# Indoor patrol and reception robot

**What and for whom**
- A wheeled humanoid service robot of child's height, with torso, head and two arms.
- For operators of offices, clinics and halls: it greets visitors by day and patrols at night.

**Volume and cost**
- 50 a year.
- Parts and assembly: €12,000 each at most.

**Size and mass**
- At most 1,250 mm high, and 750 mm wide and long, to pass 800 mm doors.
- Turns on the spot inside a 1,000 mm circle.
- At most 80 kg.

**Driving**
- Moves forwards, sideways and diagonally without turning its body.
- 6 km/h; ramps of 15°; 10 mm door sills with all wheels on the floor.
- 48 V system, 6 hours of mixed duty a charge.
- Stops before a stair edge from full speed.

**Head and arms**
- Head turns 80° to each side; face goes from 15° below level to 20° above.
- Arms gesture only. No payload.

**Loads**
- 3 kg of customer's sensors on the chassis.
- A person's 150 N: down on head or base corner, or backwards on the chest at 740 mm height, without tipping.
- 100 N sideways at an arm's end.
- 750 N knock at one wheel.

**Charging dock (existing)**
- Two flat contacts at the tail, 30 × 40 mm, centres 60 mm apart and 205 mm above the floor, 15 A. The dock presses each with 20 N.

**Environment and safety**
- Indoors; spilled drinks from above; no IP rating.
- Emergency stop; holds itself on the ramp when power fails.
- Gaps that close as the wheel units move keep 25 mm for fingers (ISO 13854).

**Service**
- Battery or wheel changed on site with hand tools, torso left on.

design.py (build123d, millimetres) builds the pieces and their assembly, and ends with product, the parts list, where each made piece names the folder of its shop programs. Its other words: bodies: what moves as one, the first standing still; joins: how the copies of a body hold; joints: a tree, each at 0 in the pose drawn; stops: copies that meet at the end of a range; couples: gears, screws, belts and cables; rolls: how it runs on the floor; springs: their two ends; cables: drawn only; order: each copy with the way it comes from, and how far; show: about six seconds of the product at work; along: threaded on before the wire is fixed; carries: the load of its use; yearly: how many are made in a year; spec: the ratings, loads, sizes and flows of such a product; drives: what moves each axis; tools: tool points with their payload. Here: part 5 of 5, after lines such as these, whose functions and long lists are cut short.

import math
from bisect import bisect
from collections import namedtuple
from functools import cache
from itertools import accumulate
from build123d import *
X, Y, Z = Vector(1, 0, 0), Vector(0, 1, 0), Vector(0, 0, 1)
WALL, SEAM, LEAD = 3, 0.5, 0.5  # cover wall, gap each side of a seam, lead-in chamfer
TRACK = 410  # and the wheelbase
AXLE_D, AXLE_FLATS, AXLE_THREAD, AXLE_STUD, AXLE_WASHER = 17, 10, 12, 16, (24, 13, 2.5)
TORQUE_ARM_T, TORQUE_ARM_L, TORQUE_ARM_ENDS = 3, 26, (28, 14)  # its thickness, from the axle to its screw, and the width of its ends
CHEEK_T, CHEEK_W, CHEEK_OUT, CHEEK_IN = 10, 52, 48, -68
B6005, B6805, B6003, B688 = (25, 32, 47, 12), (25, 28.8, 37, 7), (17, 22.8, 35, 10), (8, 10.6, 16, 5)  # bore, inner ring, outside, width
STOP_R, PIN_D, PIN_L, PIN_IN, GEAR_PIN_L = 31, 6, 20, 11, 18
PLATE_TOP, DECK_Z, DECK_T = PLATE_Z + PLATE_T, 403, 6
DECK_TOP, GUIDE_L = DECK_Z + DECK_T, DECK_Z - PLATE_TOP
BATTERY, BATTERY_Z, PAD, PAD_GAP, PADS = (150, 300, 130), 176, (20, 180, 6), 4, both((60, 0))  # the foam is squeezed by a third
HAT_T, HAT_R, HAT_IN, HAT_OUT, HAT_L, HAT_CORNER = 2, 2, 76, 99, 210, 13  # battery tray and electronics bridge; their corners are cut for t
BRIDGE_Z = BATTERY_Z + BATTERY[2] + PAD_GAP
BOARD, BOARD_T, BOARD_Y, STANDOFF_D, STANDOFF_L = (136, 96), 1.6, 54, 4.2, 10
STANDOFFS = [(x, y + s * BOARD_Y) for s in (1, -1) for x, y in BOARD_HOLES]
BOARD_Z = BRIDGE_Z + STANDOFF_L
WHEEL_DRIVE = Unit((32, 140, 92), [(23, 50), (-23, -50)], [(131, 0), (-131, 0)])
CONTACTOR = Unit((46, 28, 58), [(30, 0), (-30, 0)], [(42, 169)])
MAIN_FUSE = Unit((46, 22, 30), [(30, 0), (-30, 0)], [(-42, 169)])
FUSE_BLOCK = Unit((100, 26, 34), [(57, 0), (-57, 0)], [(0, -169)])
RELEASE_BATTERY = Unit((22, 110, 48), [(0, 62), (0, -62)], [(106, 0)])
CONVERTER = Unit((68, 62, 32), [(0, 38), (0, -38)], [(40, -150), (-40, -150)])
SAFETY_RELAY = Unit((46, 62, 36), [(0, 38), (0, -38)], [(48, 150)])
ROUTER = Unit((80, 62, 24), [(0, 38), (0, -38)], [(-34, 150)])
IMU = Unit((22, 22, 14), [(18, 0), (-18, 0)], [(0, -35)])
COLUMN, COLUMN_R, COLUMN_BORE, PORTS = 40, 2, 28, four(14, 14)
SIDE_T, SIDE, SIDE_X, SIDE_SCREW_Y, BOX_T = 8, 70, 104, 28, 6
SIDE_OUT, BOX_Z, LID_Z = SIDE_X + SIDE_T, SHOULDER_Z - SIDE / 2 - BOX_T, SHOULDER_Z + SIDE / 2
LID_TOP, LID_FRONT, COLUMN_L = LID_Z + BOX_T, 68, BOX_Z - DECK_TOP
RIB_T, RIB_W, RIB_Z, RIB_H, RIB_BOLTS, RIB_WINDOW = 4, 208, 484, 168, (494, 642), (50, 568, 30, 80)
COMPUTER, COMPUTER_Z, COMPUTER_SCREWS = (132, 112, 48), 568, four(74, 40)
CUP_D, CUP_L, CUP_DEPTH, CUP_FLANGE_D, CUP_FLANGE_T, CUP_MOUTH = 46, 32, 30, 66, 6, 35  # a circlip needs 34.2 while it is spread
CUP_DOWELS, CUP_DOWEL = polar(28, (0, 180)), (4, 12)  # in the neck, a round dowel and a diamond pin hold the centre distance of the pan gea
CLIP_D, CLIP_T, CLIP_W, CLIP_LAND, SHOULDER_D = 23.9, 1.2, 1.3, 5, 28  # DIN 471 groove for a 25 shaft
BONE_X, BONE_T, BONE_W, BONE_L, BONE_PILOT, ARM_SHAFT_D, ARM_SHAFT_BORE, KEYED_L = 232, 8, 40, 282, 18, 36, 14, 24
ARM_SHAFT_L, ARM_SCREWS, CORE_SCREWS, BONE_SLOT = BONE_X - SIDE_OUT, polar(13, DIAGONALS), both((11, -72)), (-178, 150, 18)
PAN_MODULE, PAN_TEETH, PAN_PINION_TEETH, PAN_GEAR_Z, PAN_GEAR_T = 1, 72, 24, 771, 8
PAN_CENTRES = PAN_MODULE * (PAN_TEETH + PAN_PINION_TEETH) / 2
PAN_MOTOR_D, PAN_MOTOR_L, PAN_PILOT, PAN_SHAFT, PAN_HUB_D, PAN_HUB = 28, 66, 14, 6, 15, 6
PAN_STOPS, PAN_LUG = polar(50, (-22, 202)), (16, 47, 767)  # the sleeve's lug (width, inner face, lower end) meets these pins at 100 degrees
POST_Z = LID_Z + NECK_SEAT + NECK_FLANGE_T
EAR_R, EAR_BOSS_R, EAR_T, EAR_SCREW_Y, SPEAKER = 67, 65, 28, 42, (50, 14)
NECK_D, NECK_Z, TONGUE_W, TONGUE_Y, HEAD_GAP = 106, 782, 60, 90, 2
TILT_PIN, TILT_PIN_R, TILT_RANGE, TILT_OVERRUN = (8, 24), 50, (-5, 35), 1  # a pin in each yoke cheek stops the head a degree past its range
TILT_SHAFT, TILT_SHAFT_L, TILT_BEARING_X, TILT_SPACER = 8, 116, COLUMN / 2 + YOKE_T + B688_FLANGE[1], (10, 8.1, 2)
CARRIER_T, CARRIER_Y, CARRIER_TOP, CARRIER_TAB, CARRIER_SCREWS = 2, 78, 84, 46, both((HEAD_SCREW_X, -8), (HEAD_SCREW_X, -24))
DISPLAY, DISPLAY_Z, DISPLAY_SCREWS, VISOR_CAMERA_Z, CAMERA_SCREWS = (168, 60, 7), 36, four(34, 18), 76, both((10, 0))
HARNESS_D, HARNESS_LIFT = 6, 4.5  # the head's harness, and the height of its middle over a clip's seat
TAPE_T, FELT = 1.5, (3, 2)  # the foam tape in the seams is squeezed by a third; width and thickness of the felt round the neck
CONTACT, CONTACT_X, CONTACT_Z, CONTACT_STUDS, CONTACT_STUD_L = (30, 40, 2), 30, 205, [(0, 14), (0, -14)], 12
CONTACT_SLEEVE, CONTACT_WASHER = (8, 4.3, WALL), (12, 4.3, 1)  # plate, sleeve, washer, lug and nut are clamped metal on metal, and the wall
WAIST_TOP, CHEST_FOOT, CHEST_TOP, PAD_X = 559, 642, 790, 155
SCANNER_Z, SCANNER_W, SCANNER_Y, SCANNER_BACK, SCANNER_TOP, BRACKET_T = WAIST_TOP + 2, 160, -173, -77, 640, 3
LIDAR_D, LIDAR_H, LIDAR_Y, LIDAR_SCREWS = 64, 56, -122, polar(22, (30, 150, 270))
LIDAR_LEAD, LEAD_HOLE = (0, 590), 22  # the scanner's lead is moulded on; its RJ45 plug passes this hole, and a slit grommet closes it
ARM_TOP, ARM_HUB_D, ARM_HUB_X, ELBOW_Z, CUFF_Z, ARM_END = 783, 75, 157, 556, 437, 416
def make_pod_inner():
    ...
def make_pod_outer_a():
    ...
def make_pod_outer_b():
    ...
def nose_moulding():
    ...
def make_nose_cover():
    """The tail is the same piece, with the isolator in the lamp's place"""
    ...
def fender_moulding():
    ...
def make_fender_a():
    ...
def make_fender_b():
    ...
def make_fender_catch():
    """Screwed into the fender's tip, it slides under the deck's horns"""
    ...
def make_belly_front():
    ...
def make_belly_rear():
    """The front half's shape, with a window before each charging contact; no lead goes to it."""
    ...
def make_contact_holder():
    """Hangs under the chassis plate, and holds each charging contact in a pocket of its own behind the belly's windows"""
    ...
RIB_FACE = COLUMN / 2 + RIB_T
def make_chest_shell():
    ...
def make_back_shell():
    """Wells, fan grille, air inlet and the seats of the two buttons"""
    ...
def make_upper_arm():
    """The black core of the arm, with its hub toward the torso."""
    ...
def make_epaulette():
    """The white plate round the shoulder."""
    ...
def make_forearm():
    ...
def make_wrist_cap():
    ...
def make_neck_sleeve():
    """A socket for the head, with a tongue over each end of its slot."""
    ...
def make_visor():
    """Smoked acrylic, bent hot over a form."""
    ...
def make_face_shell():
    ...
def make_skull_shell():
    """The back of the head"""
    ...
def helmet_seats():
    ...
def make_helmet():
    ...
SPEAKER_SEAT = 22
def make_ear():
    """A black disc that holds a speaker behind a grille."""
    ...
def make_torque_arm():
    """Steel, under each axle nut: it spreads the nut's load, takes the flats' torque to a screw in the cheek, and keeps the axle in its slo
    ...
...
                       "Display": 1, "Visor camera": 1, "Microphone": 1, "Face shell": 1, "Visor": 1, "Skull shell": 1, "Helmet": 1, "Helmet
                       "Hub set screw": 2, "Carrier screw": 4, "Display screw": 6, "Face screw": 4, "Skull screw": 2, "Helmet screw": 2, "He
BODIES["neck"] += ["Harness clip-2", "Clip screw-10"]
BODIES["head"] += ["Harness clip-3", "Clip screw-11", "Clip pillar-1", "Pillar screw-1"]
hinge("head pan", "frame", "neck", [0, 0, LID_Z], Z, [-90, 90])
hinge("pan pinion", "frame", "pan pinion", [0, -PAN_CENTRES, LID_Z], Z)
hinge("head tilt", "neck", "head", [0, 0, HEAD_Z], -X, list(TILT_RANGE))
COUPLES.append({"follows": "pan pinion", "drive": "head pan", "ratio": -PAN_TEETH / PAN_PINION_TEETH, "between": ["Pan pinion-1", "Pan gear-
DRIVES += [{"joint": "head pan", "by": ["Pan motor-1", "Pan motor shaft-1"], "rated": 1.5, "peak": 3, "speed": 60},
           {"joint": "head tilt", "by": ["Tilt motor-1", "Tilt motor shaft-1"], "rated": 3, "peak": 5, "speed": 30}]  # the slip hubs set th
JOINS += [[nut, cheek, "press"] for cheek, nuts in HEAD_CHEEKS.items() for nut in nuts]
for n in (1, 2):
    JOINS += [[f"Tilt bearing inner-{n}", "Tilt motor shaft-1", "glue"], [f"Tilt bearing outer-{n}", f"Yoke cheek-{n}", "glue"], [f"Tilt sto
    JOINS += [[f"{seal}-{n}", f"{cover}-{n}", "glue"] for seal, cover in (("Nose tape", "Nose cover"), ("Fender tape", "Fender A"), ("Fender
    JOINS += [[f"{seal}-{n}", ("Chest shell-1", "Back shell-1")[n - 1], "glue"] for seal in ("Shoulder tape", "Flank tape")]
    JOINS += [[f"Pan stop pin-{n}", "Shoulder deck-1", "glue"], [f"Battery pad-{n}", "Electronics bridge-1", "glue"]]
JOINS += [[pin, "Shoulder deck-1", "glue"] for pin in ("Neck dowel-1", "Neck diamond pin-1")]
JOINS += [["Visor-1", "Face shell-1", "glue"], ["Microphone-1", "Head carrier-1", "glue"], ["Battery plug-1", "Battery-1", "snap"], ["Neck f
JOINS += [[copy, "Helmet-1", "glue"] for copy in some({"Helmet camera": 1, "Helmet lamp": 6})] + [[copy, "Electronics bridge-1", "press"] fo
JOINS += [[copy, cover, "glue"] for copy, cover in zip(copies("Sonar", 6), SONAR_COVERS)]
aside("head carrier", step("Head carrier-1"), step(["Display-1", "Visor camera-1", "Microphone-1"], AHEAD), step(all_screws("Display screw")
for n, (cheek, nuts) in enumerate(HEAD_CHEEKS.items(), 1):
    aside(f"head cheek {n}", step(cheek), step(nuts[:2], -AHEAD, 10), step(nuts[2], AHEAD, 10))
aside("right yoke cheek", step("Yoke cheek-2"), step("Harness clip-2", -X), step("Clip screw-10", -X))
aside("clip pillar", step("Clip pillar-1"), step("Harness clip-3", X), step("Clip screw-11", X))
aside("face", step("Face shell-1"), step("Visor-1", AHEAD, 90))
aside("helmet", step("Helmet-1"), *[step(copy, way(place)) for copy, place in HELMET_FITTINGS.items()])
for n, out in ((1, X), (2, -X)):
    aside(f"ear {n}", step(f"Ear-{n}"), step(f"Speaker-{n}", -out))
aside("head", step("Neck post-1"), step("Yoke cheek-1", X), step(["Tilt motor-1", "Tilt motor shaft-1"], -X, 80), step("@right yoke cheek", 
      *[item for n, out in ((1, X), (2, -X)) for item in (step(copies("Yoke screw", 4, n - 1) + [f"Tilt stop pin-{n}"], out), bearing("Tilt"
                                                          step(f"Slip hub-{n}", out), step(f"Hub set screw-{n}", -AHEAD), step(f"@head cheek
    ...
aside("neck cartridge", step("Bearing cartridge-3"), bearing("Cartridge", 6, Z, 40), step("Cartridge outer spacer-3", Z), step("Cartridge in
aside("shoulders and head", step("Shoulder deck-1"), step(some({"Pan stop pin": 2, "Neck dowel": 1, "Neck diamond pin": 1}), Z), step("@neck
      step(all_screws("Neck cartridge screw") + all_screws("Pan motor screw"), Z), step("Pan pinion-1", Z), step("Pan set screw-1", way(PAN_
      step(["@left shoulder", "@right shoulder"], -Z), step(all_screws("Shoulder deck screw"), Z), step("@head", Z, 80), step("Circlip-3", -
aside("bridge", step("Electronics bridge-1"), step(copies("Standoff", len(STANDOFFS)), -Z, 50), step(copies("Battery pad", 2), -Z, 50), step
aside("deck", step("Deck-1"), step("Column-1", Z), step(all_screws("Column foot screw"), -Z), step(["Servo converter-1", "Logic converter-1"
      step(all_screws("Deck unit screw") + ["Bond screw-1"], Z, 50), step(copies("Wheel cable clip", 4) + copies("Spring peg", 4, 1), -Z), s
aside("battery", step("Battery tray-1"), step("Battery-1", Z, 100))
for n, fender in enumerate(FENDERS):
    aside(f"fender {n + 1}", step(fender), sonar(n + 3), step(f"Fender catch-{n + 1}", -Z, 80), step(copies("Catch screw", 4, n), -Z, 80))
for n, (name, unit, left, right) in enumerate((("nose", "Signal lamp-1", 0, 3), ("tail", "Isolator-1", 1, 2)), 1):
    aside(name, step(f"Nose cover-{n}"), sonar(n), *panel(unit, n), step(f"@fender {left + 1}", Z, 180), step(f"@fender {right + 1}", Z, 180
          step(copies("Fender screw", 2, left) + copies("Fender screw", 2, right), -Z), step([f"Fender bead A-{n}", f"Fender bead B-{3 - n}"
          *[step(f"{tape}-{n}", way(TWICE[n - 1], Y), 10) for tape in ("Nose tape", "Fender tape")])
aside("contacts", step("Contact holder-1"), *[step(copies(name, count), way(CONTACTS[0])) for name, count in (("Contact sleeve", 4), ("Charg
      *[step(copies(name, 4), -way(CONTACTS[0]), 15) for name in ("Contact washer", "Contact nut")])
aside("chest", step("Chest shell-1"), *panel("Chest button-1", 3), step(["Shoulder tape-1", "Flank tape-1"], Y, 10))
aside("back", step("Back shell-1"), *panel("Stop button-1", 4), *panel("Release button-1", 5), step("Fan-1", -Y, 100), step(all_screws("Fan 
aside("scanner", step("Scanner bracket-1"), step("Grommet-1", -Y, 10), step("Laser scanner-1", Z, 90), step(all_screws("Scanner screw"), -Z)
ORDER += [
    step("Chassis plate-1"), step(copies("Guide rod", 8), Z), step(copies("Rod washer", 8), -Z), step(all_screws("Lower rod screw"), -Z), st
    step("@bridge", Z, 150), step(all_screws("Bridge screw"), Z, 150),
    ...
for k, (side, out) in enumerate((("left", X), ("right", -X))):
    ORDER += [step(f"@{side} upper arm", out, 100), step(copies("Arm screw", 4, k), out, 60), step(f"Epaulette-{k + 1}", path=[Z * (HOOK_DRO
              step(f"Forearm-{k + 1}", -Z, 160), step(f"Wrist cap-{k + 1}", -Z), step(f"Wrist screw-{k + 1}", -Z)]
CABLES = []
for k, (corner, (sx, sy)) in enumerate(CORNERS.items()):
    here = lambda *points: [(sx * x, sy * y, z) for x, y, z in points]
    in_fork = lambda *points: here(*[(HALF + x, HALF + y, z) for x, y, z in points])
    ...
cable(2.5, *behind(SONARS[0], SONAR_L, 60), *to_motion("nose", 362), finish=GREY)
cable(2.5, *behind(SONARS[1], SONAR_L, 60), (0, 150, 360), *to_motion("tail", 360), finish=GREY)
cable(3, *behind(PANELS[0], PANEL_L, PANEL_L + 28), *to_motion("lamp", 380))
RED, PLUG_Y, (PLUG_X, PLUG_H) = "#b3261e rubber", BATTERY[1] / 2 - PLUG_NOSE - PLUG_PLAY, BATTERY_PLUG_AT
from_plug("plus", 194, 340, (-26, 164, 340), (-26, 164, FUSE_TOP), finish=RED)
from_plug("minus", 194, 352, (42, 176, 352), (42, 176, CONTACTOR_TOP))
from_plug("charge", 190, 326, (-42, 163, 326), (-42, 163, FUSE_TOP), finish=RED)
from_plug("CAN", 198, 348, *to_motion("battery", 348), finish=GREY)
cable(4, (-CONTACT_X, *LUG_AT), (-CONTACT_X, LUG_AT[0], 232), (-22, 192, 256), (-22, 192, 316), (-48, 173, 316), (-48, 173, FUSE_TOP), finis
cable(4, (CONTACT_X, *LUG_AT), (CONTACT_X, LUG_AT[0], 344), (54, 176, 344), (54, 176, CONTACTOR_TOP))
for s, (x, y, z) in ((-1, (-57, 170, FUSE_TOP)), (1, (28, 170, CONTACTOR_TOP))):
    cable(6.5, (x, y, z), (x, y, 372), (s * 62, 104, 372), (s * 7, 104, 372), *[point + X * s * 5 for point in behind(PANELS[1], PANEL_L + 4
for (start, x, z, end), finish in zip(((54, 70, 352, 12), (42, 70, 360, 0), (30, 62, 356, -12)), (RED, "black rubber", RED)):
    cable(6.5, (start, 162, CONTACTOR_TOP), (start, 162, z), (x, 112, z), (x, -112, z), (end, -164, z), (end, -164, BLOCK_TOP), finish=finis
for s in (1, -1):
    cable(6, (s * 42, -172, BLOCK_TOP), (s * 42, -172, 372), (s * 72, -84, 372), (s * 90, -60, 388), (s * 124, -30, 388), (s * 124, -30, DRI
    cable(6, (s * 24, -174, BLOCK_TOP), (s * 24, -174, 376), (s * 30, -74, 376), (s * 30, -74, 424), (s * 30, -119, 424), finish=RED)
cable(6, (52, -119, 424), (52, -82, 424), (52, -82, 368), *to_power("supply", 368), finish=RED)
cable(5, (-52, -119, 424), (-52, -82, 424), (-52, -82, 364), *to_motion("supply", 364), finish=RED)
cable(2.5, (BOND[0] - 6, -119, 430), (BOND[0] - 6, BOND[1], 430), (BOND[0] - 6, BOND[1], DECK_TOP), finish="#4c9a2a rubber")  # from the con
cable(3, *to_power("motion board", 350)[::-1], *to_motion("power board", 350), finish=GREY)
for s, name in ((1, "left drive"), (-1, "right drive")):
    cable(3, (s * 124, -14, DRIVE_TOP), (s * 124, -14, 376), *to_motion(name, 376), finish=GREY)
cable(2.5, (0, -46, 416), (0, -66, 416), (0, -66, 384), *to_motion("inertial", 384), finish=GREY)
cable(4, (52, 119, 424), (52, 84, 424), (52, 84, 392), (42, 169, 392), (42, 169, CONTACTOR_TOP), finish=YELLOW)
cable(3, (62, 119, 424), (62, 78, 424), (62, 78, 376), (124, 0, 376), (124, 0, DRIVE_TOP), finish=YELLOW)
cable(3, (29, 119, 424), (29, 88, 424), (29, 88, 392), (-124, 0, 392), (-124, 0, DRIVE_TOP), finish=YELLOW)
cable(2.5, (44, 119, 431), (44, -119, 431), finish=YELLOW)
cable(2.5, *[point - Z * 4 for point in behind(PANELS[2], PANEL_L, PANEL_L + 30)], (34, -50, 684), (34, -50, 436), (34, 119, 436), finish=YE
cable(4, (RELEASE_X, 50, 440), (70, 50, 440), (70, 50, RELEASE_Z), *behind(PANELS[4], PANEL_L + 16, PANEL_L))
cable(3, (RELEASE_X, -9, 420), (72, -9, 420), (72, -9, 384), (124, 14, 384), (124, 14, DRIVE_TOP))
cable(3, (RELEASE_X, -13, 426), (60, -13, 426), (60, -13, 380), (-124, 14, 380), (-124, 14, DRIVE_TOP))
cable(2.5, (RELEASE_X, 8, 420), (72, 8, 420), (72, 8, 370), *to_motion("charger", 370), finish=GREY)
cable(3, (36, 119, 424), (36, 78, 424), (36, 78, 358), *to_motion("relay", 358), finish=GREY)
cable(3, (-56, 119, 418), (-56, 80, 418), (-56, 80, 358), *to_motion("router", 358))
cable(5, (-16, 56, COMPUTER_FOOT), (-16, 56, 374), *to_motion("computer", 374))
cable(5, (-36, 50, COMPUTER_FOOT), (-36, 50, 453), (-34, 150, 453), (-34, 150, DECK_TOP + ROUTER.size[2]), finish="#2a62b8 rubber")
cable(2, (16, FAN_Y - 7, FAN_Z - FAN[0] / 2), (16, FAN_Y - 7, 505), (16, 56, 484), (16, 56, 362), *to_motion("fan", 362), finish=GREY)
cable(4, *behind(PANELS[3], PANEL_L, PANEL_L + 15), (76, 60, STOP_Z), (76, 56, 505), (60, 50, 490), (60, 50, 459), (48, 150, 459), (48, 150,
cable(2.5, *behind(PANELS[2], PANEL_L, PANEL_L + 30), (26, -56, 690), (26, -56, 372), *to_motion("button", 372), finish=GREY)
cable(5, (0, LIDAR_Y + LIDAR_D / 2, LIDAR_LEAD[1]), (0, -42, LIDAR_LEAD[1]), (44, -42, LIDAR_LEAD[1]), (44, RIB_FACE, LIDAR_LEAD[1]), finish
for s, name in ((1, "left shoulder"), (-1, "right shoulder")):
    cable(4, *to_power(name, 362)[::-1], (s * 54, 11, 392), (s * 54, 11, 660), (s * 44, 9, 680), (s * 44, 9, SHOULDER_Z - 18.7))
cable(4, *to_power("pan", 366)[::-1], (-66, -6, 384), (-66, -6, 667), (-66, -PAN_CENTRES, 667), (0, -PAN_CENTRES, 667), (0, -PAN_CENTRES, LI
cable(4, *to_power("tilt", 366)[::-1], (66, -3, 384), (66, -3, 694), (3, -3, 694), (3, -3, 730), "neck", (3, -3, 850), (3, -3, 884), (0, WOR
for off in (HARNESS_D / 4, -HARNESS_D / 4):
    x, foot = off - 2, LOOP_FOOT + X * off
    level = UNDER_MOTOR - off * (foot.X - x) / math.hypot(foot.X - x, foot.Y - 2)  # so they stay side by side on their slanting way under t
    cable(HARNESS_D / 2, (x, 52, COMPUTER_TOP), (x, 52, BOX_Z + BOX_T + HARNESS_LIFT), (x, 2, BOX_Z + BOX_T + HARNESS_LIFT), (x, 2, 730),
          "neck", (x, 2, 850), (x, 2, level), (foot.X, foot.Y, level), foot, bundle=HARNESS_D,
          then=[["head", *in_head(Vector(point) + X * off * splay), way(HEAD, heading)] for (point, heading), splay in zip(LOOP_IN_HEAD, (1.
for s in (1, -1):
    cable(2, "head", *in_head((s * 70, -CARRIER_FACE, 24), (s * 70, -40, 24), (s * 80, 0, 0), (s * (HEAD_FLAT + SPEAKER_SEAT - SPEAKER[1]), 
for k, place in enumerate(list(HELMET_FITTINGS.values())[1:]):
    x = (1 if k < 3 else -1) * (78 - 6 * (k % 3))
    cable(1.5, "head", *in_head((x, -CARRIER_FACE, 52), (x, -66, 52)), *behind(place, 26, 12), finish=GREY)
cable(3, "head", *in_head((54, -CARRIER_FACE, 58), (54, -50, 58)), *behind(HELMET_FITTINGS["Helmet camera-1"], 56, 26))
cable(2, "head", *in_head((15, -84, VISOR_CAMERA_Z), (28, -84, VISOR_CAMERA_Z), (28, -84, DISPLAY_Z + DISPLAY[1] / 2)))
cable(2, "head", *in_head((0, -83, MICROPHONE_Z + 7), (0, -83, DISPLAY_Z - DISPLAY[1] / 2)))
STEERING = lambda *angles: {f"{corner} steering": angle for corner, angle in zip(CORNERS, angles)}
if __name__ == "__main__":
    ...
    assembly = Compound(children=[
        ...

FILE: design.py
        *put(tube(*AXLE_WASHER), each(WHEELS, seat((CHEEK_OUT, 0, 0), -X))),  # Axle washer
        *put(make_torque_arm(), TORQUE_ARMS),  # Torque arm
        *put(make_nut("ISO7040 M12"), each(WHEELS, *[seat((s * (x + CHEEK_T + TORQUE_ARM_T), 0, 0), s * X) for s, x in AXLE_ENDS])),  # Axle nut
        *put(make_pod_inner(), FORKS),  # Pod inner
        *put(make_pod_outer_a(), FORKS[::2]),  # Pod outer A
        *put(make_pod_outer_b(), FORKS[1::2]),  # Pod outer B
        *put(make_range_finder(), finder_places()),  # Range finder
        Pos(0, 0, BATTERY_Z - HAT_T) * make_battery_tray(),  # Battery tray-1
        Pos(0, 0, BATTERY_Z) * make_battery(),  # Battery-1
        seat((PLUG_X, BATTERY[1] / 2, PLUG_H), -Y, X) * make_battery_plug(),  # Battery plug-1
        *put(make_battery_pad(), heads(PADS, BRIDGE_Z - PAD[2])),  # Battery pad
        Pos(0, 0, BRIDGE_Z) * make_electronics_bridge(),  # Electronics bridge-1
        *put(tube(STANDOFF_D, 3, STANDOFF_L), heads(STANDOFFS, BRIDGE_Z)),  # Standoff
        Pos(0, BOARD_Y, BOARD_Z) * make_power_board(),  # Power board-1
        Pos(0, -BOARD_Y, BOARD_Z) * make_motion_board(),  # Motion board-1
        *put(make_unit(WHEEL_DRIVE, 14), standing(WHEEL_DRIVE, PLATE_TOP)),  # Wheel drive
        *put(make_unit(CONTACTOR), standing(CONTACTOR, PLATE_TOP)),  # Contactor
        *put(make_unit(MAIN_FUSE), standing(MAIN_FUSE, PLATE_TOP)),  # Main fuse
        *put(make_unit(FUSE_BLOCK), standing(FUSE_BLOCK, PLATE_TOP)),  # Fuse block
        *put(make_unit(RELEASE_BATTERY), standing(RELEASE_BATTERY, DECK_TOP)),  # Release battery
        *put(make_unit(CONVERTER, 7), standing(CONVERTER, DECK_TOP)[:1]),  # Servo converter
        *put(make_unit(CONVERTER, 7), standing(CONVERTER, DECK_TOP)[1:]),  # Logic converter
        *put(make_unit(SAFETY_RELAY), standing(SAFETY_RELAY, DECK_TOP)),  # Safety relay
        *put(make_unit(ROUTER), standing(ROUTER, DECK_TOP)),  # Router
        *put(make_unit(IMU), standing(IMU, DECK_TOP)),  # Inertial unit
        *put(make_p_clip(7), WHEEL_CLIPS + FORK_CLIPS),  # Wheel cable clip
        *put(make_p_clip(HARNESS_D), HARNESS_CLIPS),  # Harness clip
        PILLAR_AT * make_clip_pillar(),  # Clip pillar-1
        Pos(0, 0, DECK_TOP) * make_column(),  # Column-1
        *put(make_torso_rib(), each(TWICE, seat((0, -COLUMN / 2, RIB_Z), -Y, X))),  # Torso rib
        *put(make_nut("ISO7040 M5"), [seat((0, RIB_FACE, z), Y) for z in RIB_BOLTS]),  # Rib nut
        seat((0, RIB_FACE, COMPUTER_Z), Y, X) * make_computer(),  # Computer-1
        Pos(0, 0, BOX_Z) * make_shoulder_floor(),  # Shoulder floor-1
        *put(make_shoulder_side(), each(SHOULDERS, Pos(0, 0, -SIDE_T))),  # Shoulder side
        Pos(0, 0, LID_Z) * make_shoulder_deck(),  # Shoulder deck-1
        *put(make_bearing_cartridge(), CUPS),  # Bearing cartridge
        *put(make_outer_ring(B6805), each(CUPS, *CUP_SEATS)),  # Cartridge bearing outer
        *put(make_inner_ring(B6805), each(CUPS, *CUP_SEATS)),  # Cartridge bearing inner
        *put(make_cartridge_outer_spacer(), each(CUPS, Pos(0, 0, B6805[3]))),  # Cartridge outer spacer
        *put(make_cartridge_inner_spacer(), each(CUPS, Pos(0, 0, B6805[3]))),  # Cartridge inner spacer
        *put(make_circlip(), each(SHOULDERS, Pos(0, 0, -CLIP_T)) + [CUPS[2] * Pos(0, 0, CUP_DEPTH)]),  # Circlip
        *put(make_shoulder_servo(), ARM_SERVOS),  # Shoulder servo
        *put(make_shoulder_servo_shaft(), ARM_SERVOS),  # Shoulder servo shaft
        *put(make_shoulder_shaft(), SHOULDERS),  # Shoulder shaft
        *put(make_arm_bone(), each(SHOULDERS, Pos(0, 0, ARM_SHAFT_L))),  # Arm bone
        *put(make_upper_arm(), TWICE),  # Upper arm
        *put(make_epaulette(), TWICE),  # Epaulette
        *put(make_forearm(), TWICE),  # Forearm
        *put(make_wrist_cap(), TWICE),  # Wrist cap
        seat((0, -PAN_CENTRES, LID_Z), -Z, X) * make_pan_motor(),  # Pan motor-1
        PAN_PINION_AT * seat((0, 0, LID_Z - PAN_GEAR_Z + PAN_HUB), -Z, X) * make_pan_motor_shaft(),  # Pan motor shaft-1
        PAN_PINION_AT * make_pan_pinion(),  # Pan pinion-1
        Pos(0, 0, PAN_GEAR_Z) * make_pan_gear(),  # Pan gear-1
        *put(make_dowel(PIN_D, PIN_L), heads(PAN_STOPS, LID_Z)),  # Pan stop pin
        seat((*CUP_DOWELS[0], LID_TOP), -Z) * make_dowel(*CUP_DOWEL),  # Neck dowel-1
        seat((*CUP_DOWELS[1], LID_TOP), -Z, X) * make_diamond_pin(*CUP_DOWEL, BOX_T),  # Neck diamond pin-1
        Pos(0, 0, LID_Z) * make_neck_spindle(),  # Neck spindle-1
        Pos(0, 0, POST_Z) * make_neck_post(),  # Neck post-1
        Location() * make_neck_sleeve(),  # Neck sleeve-1
        Pos(0, 0, CHEST_TOP - WALL - 0.5) * tube(NECK_D + 2 * FELT[1], NECK_D, FELT[0]),  # Neck felt-1
        *put(make_yoke_cheek(), YOKES),  # Yoke cheek
        *put(make_flanged_ring(), TILT_BEARINGS),  # Tilt bearing outer
        *put(make_inner_ring(B688), TILT_BEARINGS),  # Tilt bearing inner
        TILT_AT * make_tilt_motor(),  # Tilt motor-1
        HEAD * make_tilt_motor_shaft(),  # Tilt motor shaft-1
        *put(make_dowel(*TILT_PIN), each(YOKES, Pos(0, -TILT_PIN_R))),  # Tilt stop pin
        *put(tube(*TILT_SPACER), each(HUBS, Pos(0, 0, -TILT_SPACER[2]))),  # Tilt spacer
        *put(make_tilt_key(), HUBS),  # Tilt key
        *put(make_slip_hub(), HUBS),  # Slip hub
        *put(make_slip_hub_nut(), each(HUBS, Pos(0, 0, HUB_NUT_Z))),  # Slip hub nut
        HEAD * make_head_cheek_a(),  # Head cheek A-1
        HEAD * make_head_cheek_b(),  # Head cheek B-1
        *put(make_clinch_nut(), CLINCH_NUTS),  # Clinch nut
        HEAD * seat((0, -CARRIER_Y, 0), -Y, X) * make_head_carrier(),  # Head carrier-1
        on_carrier(DISPLAY_Z) * make_display(),  # Display-1
        on_carrier(VISOR_CAMERA_Z) * make_visor_camera(),  # Visor camera-1
        on_carrier(MICROPHONE_Z) * make_microphone(),  # Microphone-1
        HEAD * make_face_shell(),  # Face shell-1
        HEAD * make_visor(),  # Visor-1
        HEAD * make_skull_shell(),  # Skull shell-1
        HEAD * make_helmet(),  # Helmet-1
        HEAD * helmet_seats()[0].location * make_helmet_camera(),  # Helmet camera-1
        *put(make_helmet_lamp(), [HEAD * plane.location for plane in helmet_seats()[1]]),  # Helmet lamp
        *put(make_ear(), EARS),  # Ear
        *put(make_speaker(), each(EARS, Pos(0, 0, SPEAKER_SEAT - SPEAKER[1]))),  # Speaker
        *put(make_fender_a(), TWICE),  # Fender A
        *put(make_fender_b(), TWICE[::-1]),  # Fender B
        *put(make_fender_catch(), CATCHES),  # Fender catch
        *put(make_nose_cover(), TWICE),  # Nose cover
        *put(seam_tape(nose_moulding()), TWICE),  # Nose tape
        *put(seam_tape(fender_moulding()), TWICE),  # Fender tape
        *put(make_fender_bead(), TWICE),  # Fender bead A
        *put(mirror(make_fender_bead(), Plane.YZ), TWICE[::-1]),  # Fender bead B
        Location() * make_belly_front(),  # Belly front-1
        TWICE[1] * make_belly_rear(),  # Belly rear-1
        Location() * make_contact_holder(),  # Contact holder-1
        *put(make_charging_contact(), CONTACTS),  # Charging contact
        *put(tube(*CONTACT_SLEEVE), each(CONTACTS, *heads(CONTACT_STUDS, 0, -Z))),  # Contact sleeve
        *put(tube(*CONTACT_WASHER), each(CONTACTS, *heads(CONTACT_STUDS, -WALL, -Z))),  # Contact washer
        *put(make_nut("ISO10511 M4"), each(CONTACTS, *heads(CONTACT_STUDS, -WALL - CONTACT_WASHER[2], -Z))),  # Contact nut
        *put(make_sonar(), sonar_places()),  # Sonar
        panel_places()[0] * make_signal_lamp(),  # Signal lamp-1
        panel_places()[1] * make_isolator(),  # Isolator-1

        panel_places()[2] * make_chest_button(),  # Chest button-1
        panel_places()[3] * make_stop_button(),  # Stop button-1
        panel_places()[4] * make_release_button(),  # Release button-1
        *put(make_nut("panel nut M22x1"), each(panel_places(), seat((0, 0, -WALL), -Z))),  # Panel nut
        Location() * make_chest_shell(),  # Chest shell-1
        Location() * make_back_shell(),  # Back shell-1
        *put(seam_tape(make_chest_shell()), TWICE),  # Shoulder tape
        *put(seam_tape(make_chest_shell(), 1), TWICE),  # Flank tape
        FAN_AT * make_fan(),  # Fan-1
        Pos(0, SCANNER_BACK, SCANNER_Z) * make_scanner_bracket(),  # Scanner bracket-1
        seat((LIDAR_LEAD[0], SCANNER_BACK, LIDAR_LEAD[1]), -Y) * make_grommet(),  # Grommet-1
        Pos(0, LIDAR_Y, SCANNER_Z + BRACKET_T) * make_laser_scanner(),  # Laser scanner-1
        *screws("Cheek screw"),  # Cheek screw
        *screws("Torque arm screw"),  # Torque arm screw
        *screws("Guard screw"),  # Guard screw
        *screws("Gear screw"),  # Gear screw
        *screws("Servo screw"),  # Servo screw
        *screws("Cap screw"),  # Cap screw
        *screws("Collar screw"),  # Collar screw
        *screws("Pinion set screw"),  # Pinion set screw
        *screws("Pod screw"),  # Pod screw
        *screws("Lower rod screw"),  # Lower rod screw
        *screws("Upper rod screw"),  # Upper rod screw
        *screws("Peg screw"),  # Peg screw
        *screws("Tray screw"),  # Tray screw
        *screws("Bridge screw"),  # Bridge screw
        *screws("Clip screw"),  # Clip screw
        *screws("Pillar screw"),  # Pillar screw
        *screws("Board screw"),  # Board screw
        *screws("Chassis unit screw"),  # Chassis unit screw
        *screws("Deck unit screw"),  # Deck unit screw
        *screws("Bond screw"),  # Bond screw
        *screws("Column foot screw"),  # Column foot screw
        *screws("Column head screw"),  # Column head screw
        *screws("Rib bolt"),  # Rib bolt
        *screws("Computer screw"),  # Computer screw
        *screws("Shoulder floor screw"),  # Shoulder floor screw
        *screws("Shoulder deck screw"),  # Shoulder deck screw
        *screws("Shoulder servo screw"),  # Shoulder servo screw
        *screws("Arm screw"),  # Arm screw
        *screws("Upper arm screw"),  # Upper arm screw
        *screws("Epaulette screw"),  # Epaulette screw
        *screws("Wrist screw"),  # Wrist screw
        *screws("Neck cartridge screw"),  # Neck cartridge screw
        *screws("Pan motor screw"),  # Pan motor screw
        *screws("Pan set screw"),  # Pan set screw
        *screws("Neck screw"),  # Neck screw
        *screws("Sleeve screw"),  # Sleeve screw
        *screws("Yoke screw"),  # Yoke screw
        *screws("Hub set screw"),  # Hub set screw
        *screws("Carrier screw"),  # Carrier screw
        *screws("Display screw"),  # Display screw
        *screws("Face screw"),  # Face screw
        *screws("Skull screw"),  # Skull screw
        *screws("Helmet screw"),  # Helmet screw
        *screws("Helmet side screw"),  # Helmet side screw
        *screws("Ear screw"),  # Ear screw
        *screws("Fender screw"),  # Fender screw
        *screws("Catch screw"),  # Catch screw
        *screws("Nose screw"),  # Nose screw
        *screws("Belly screw"),  # Belly screw
        *screws("Holder screw"),  # Holder screw
        *screws("Flank screw"),  # Flank screw
        *screws("Back screw"),  # Back screw
        *screws("Bracket screw"),  # Bracket screw
        *screws("Scanner screw"),  # Scanner screw
        *screws("Fan screw"),  # Fan screw
    ])

product = {
    "name": "Humanoid patrol robot with four steered wheels",
    "yearly": 50,
    "pieces": PIECES, "bodies": BODIES, "joins": JOINS, "joints": JOINTS, "stops": STOPS, "couples": COUPLES, "drives": DRIVES, "springs": SPRINGS, "cables": CABLES, "order": ORDER,
    "rolls": {"along": [0, -1, 0], "wheels": [[f"{corner} wheel", f"Tyre-{k + 1}"] for k, corner in enumerate(CORNERS)]},
    "tools": [{"on": f"Wrist cap-{k + 1}", "at": [s * (BONE_X + BONE_T / 2), 0, ARM_END], "payload_kg": 0} for k, s in enumerate((1, -1))],  # the arms only gesture
    "carries": [{"on": ["Deck-1"], "newtons": 30}],  # added sensors
    "show": [{"light": True, "seconds": 0.3}, {"move": {"roll": 400, "head tilt": 15}, "seconds": 1.4}, {"move": {"head pan": 55, "left shoulder": 85, "right shoulder": -15}, "seconds": 1.2},
             {"move": {"head pan": -55, "head tilt": 30, "left shoulder": 0, "right shoulder": 85, **STEERING(45, -45, 45, -45)}, "seconds": 1.4}, {"move": STEERING(90, 90, 90, 90), "seconds": 1},
             {"move": {"head pan": 0, "head tilt": 0, "right shoulder": 0, **STEERING(0, 0, 0, 0)}, "seconds": 1.2}],
    "spec": {"grams": 60000, "size": [606, 650, 1113], "volts": 48, "run_hours": 6,
             "loads": [{"on": "Fender A-1", "newtons": 150, "way": -Z, "at": [TRACK / 2 + 20, -TRACK / 2 - 20, 420]}, {"on": "Chest shell-1", "newtons": 150, "way": Y, "at": [0, -185, 740]},
                       {"on": "Helmet-1", "newtons": 150, "way": -Z, "at": [0, -140, 1020]}, {"on": "Wrist cap-1", "newtons": 100, "way": X, "at": [BONE_X, 0, ARM_END]}]},  # a hand that leans, pushes or pulls
}
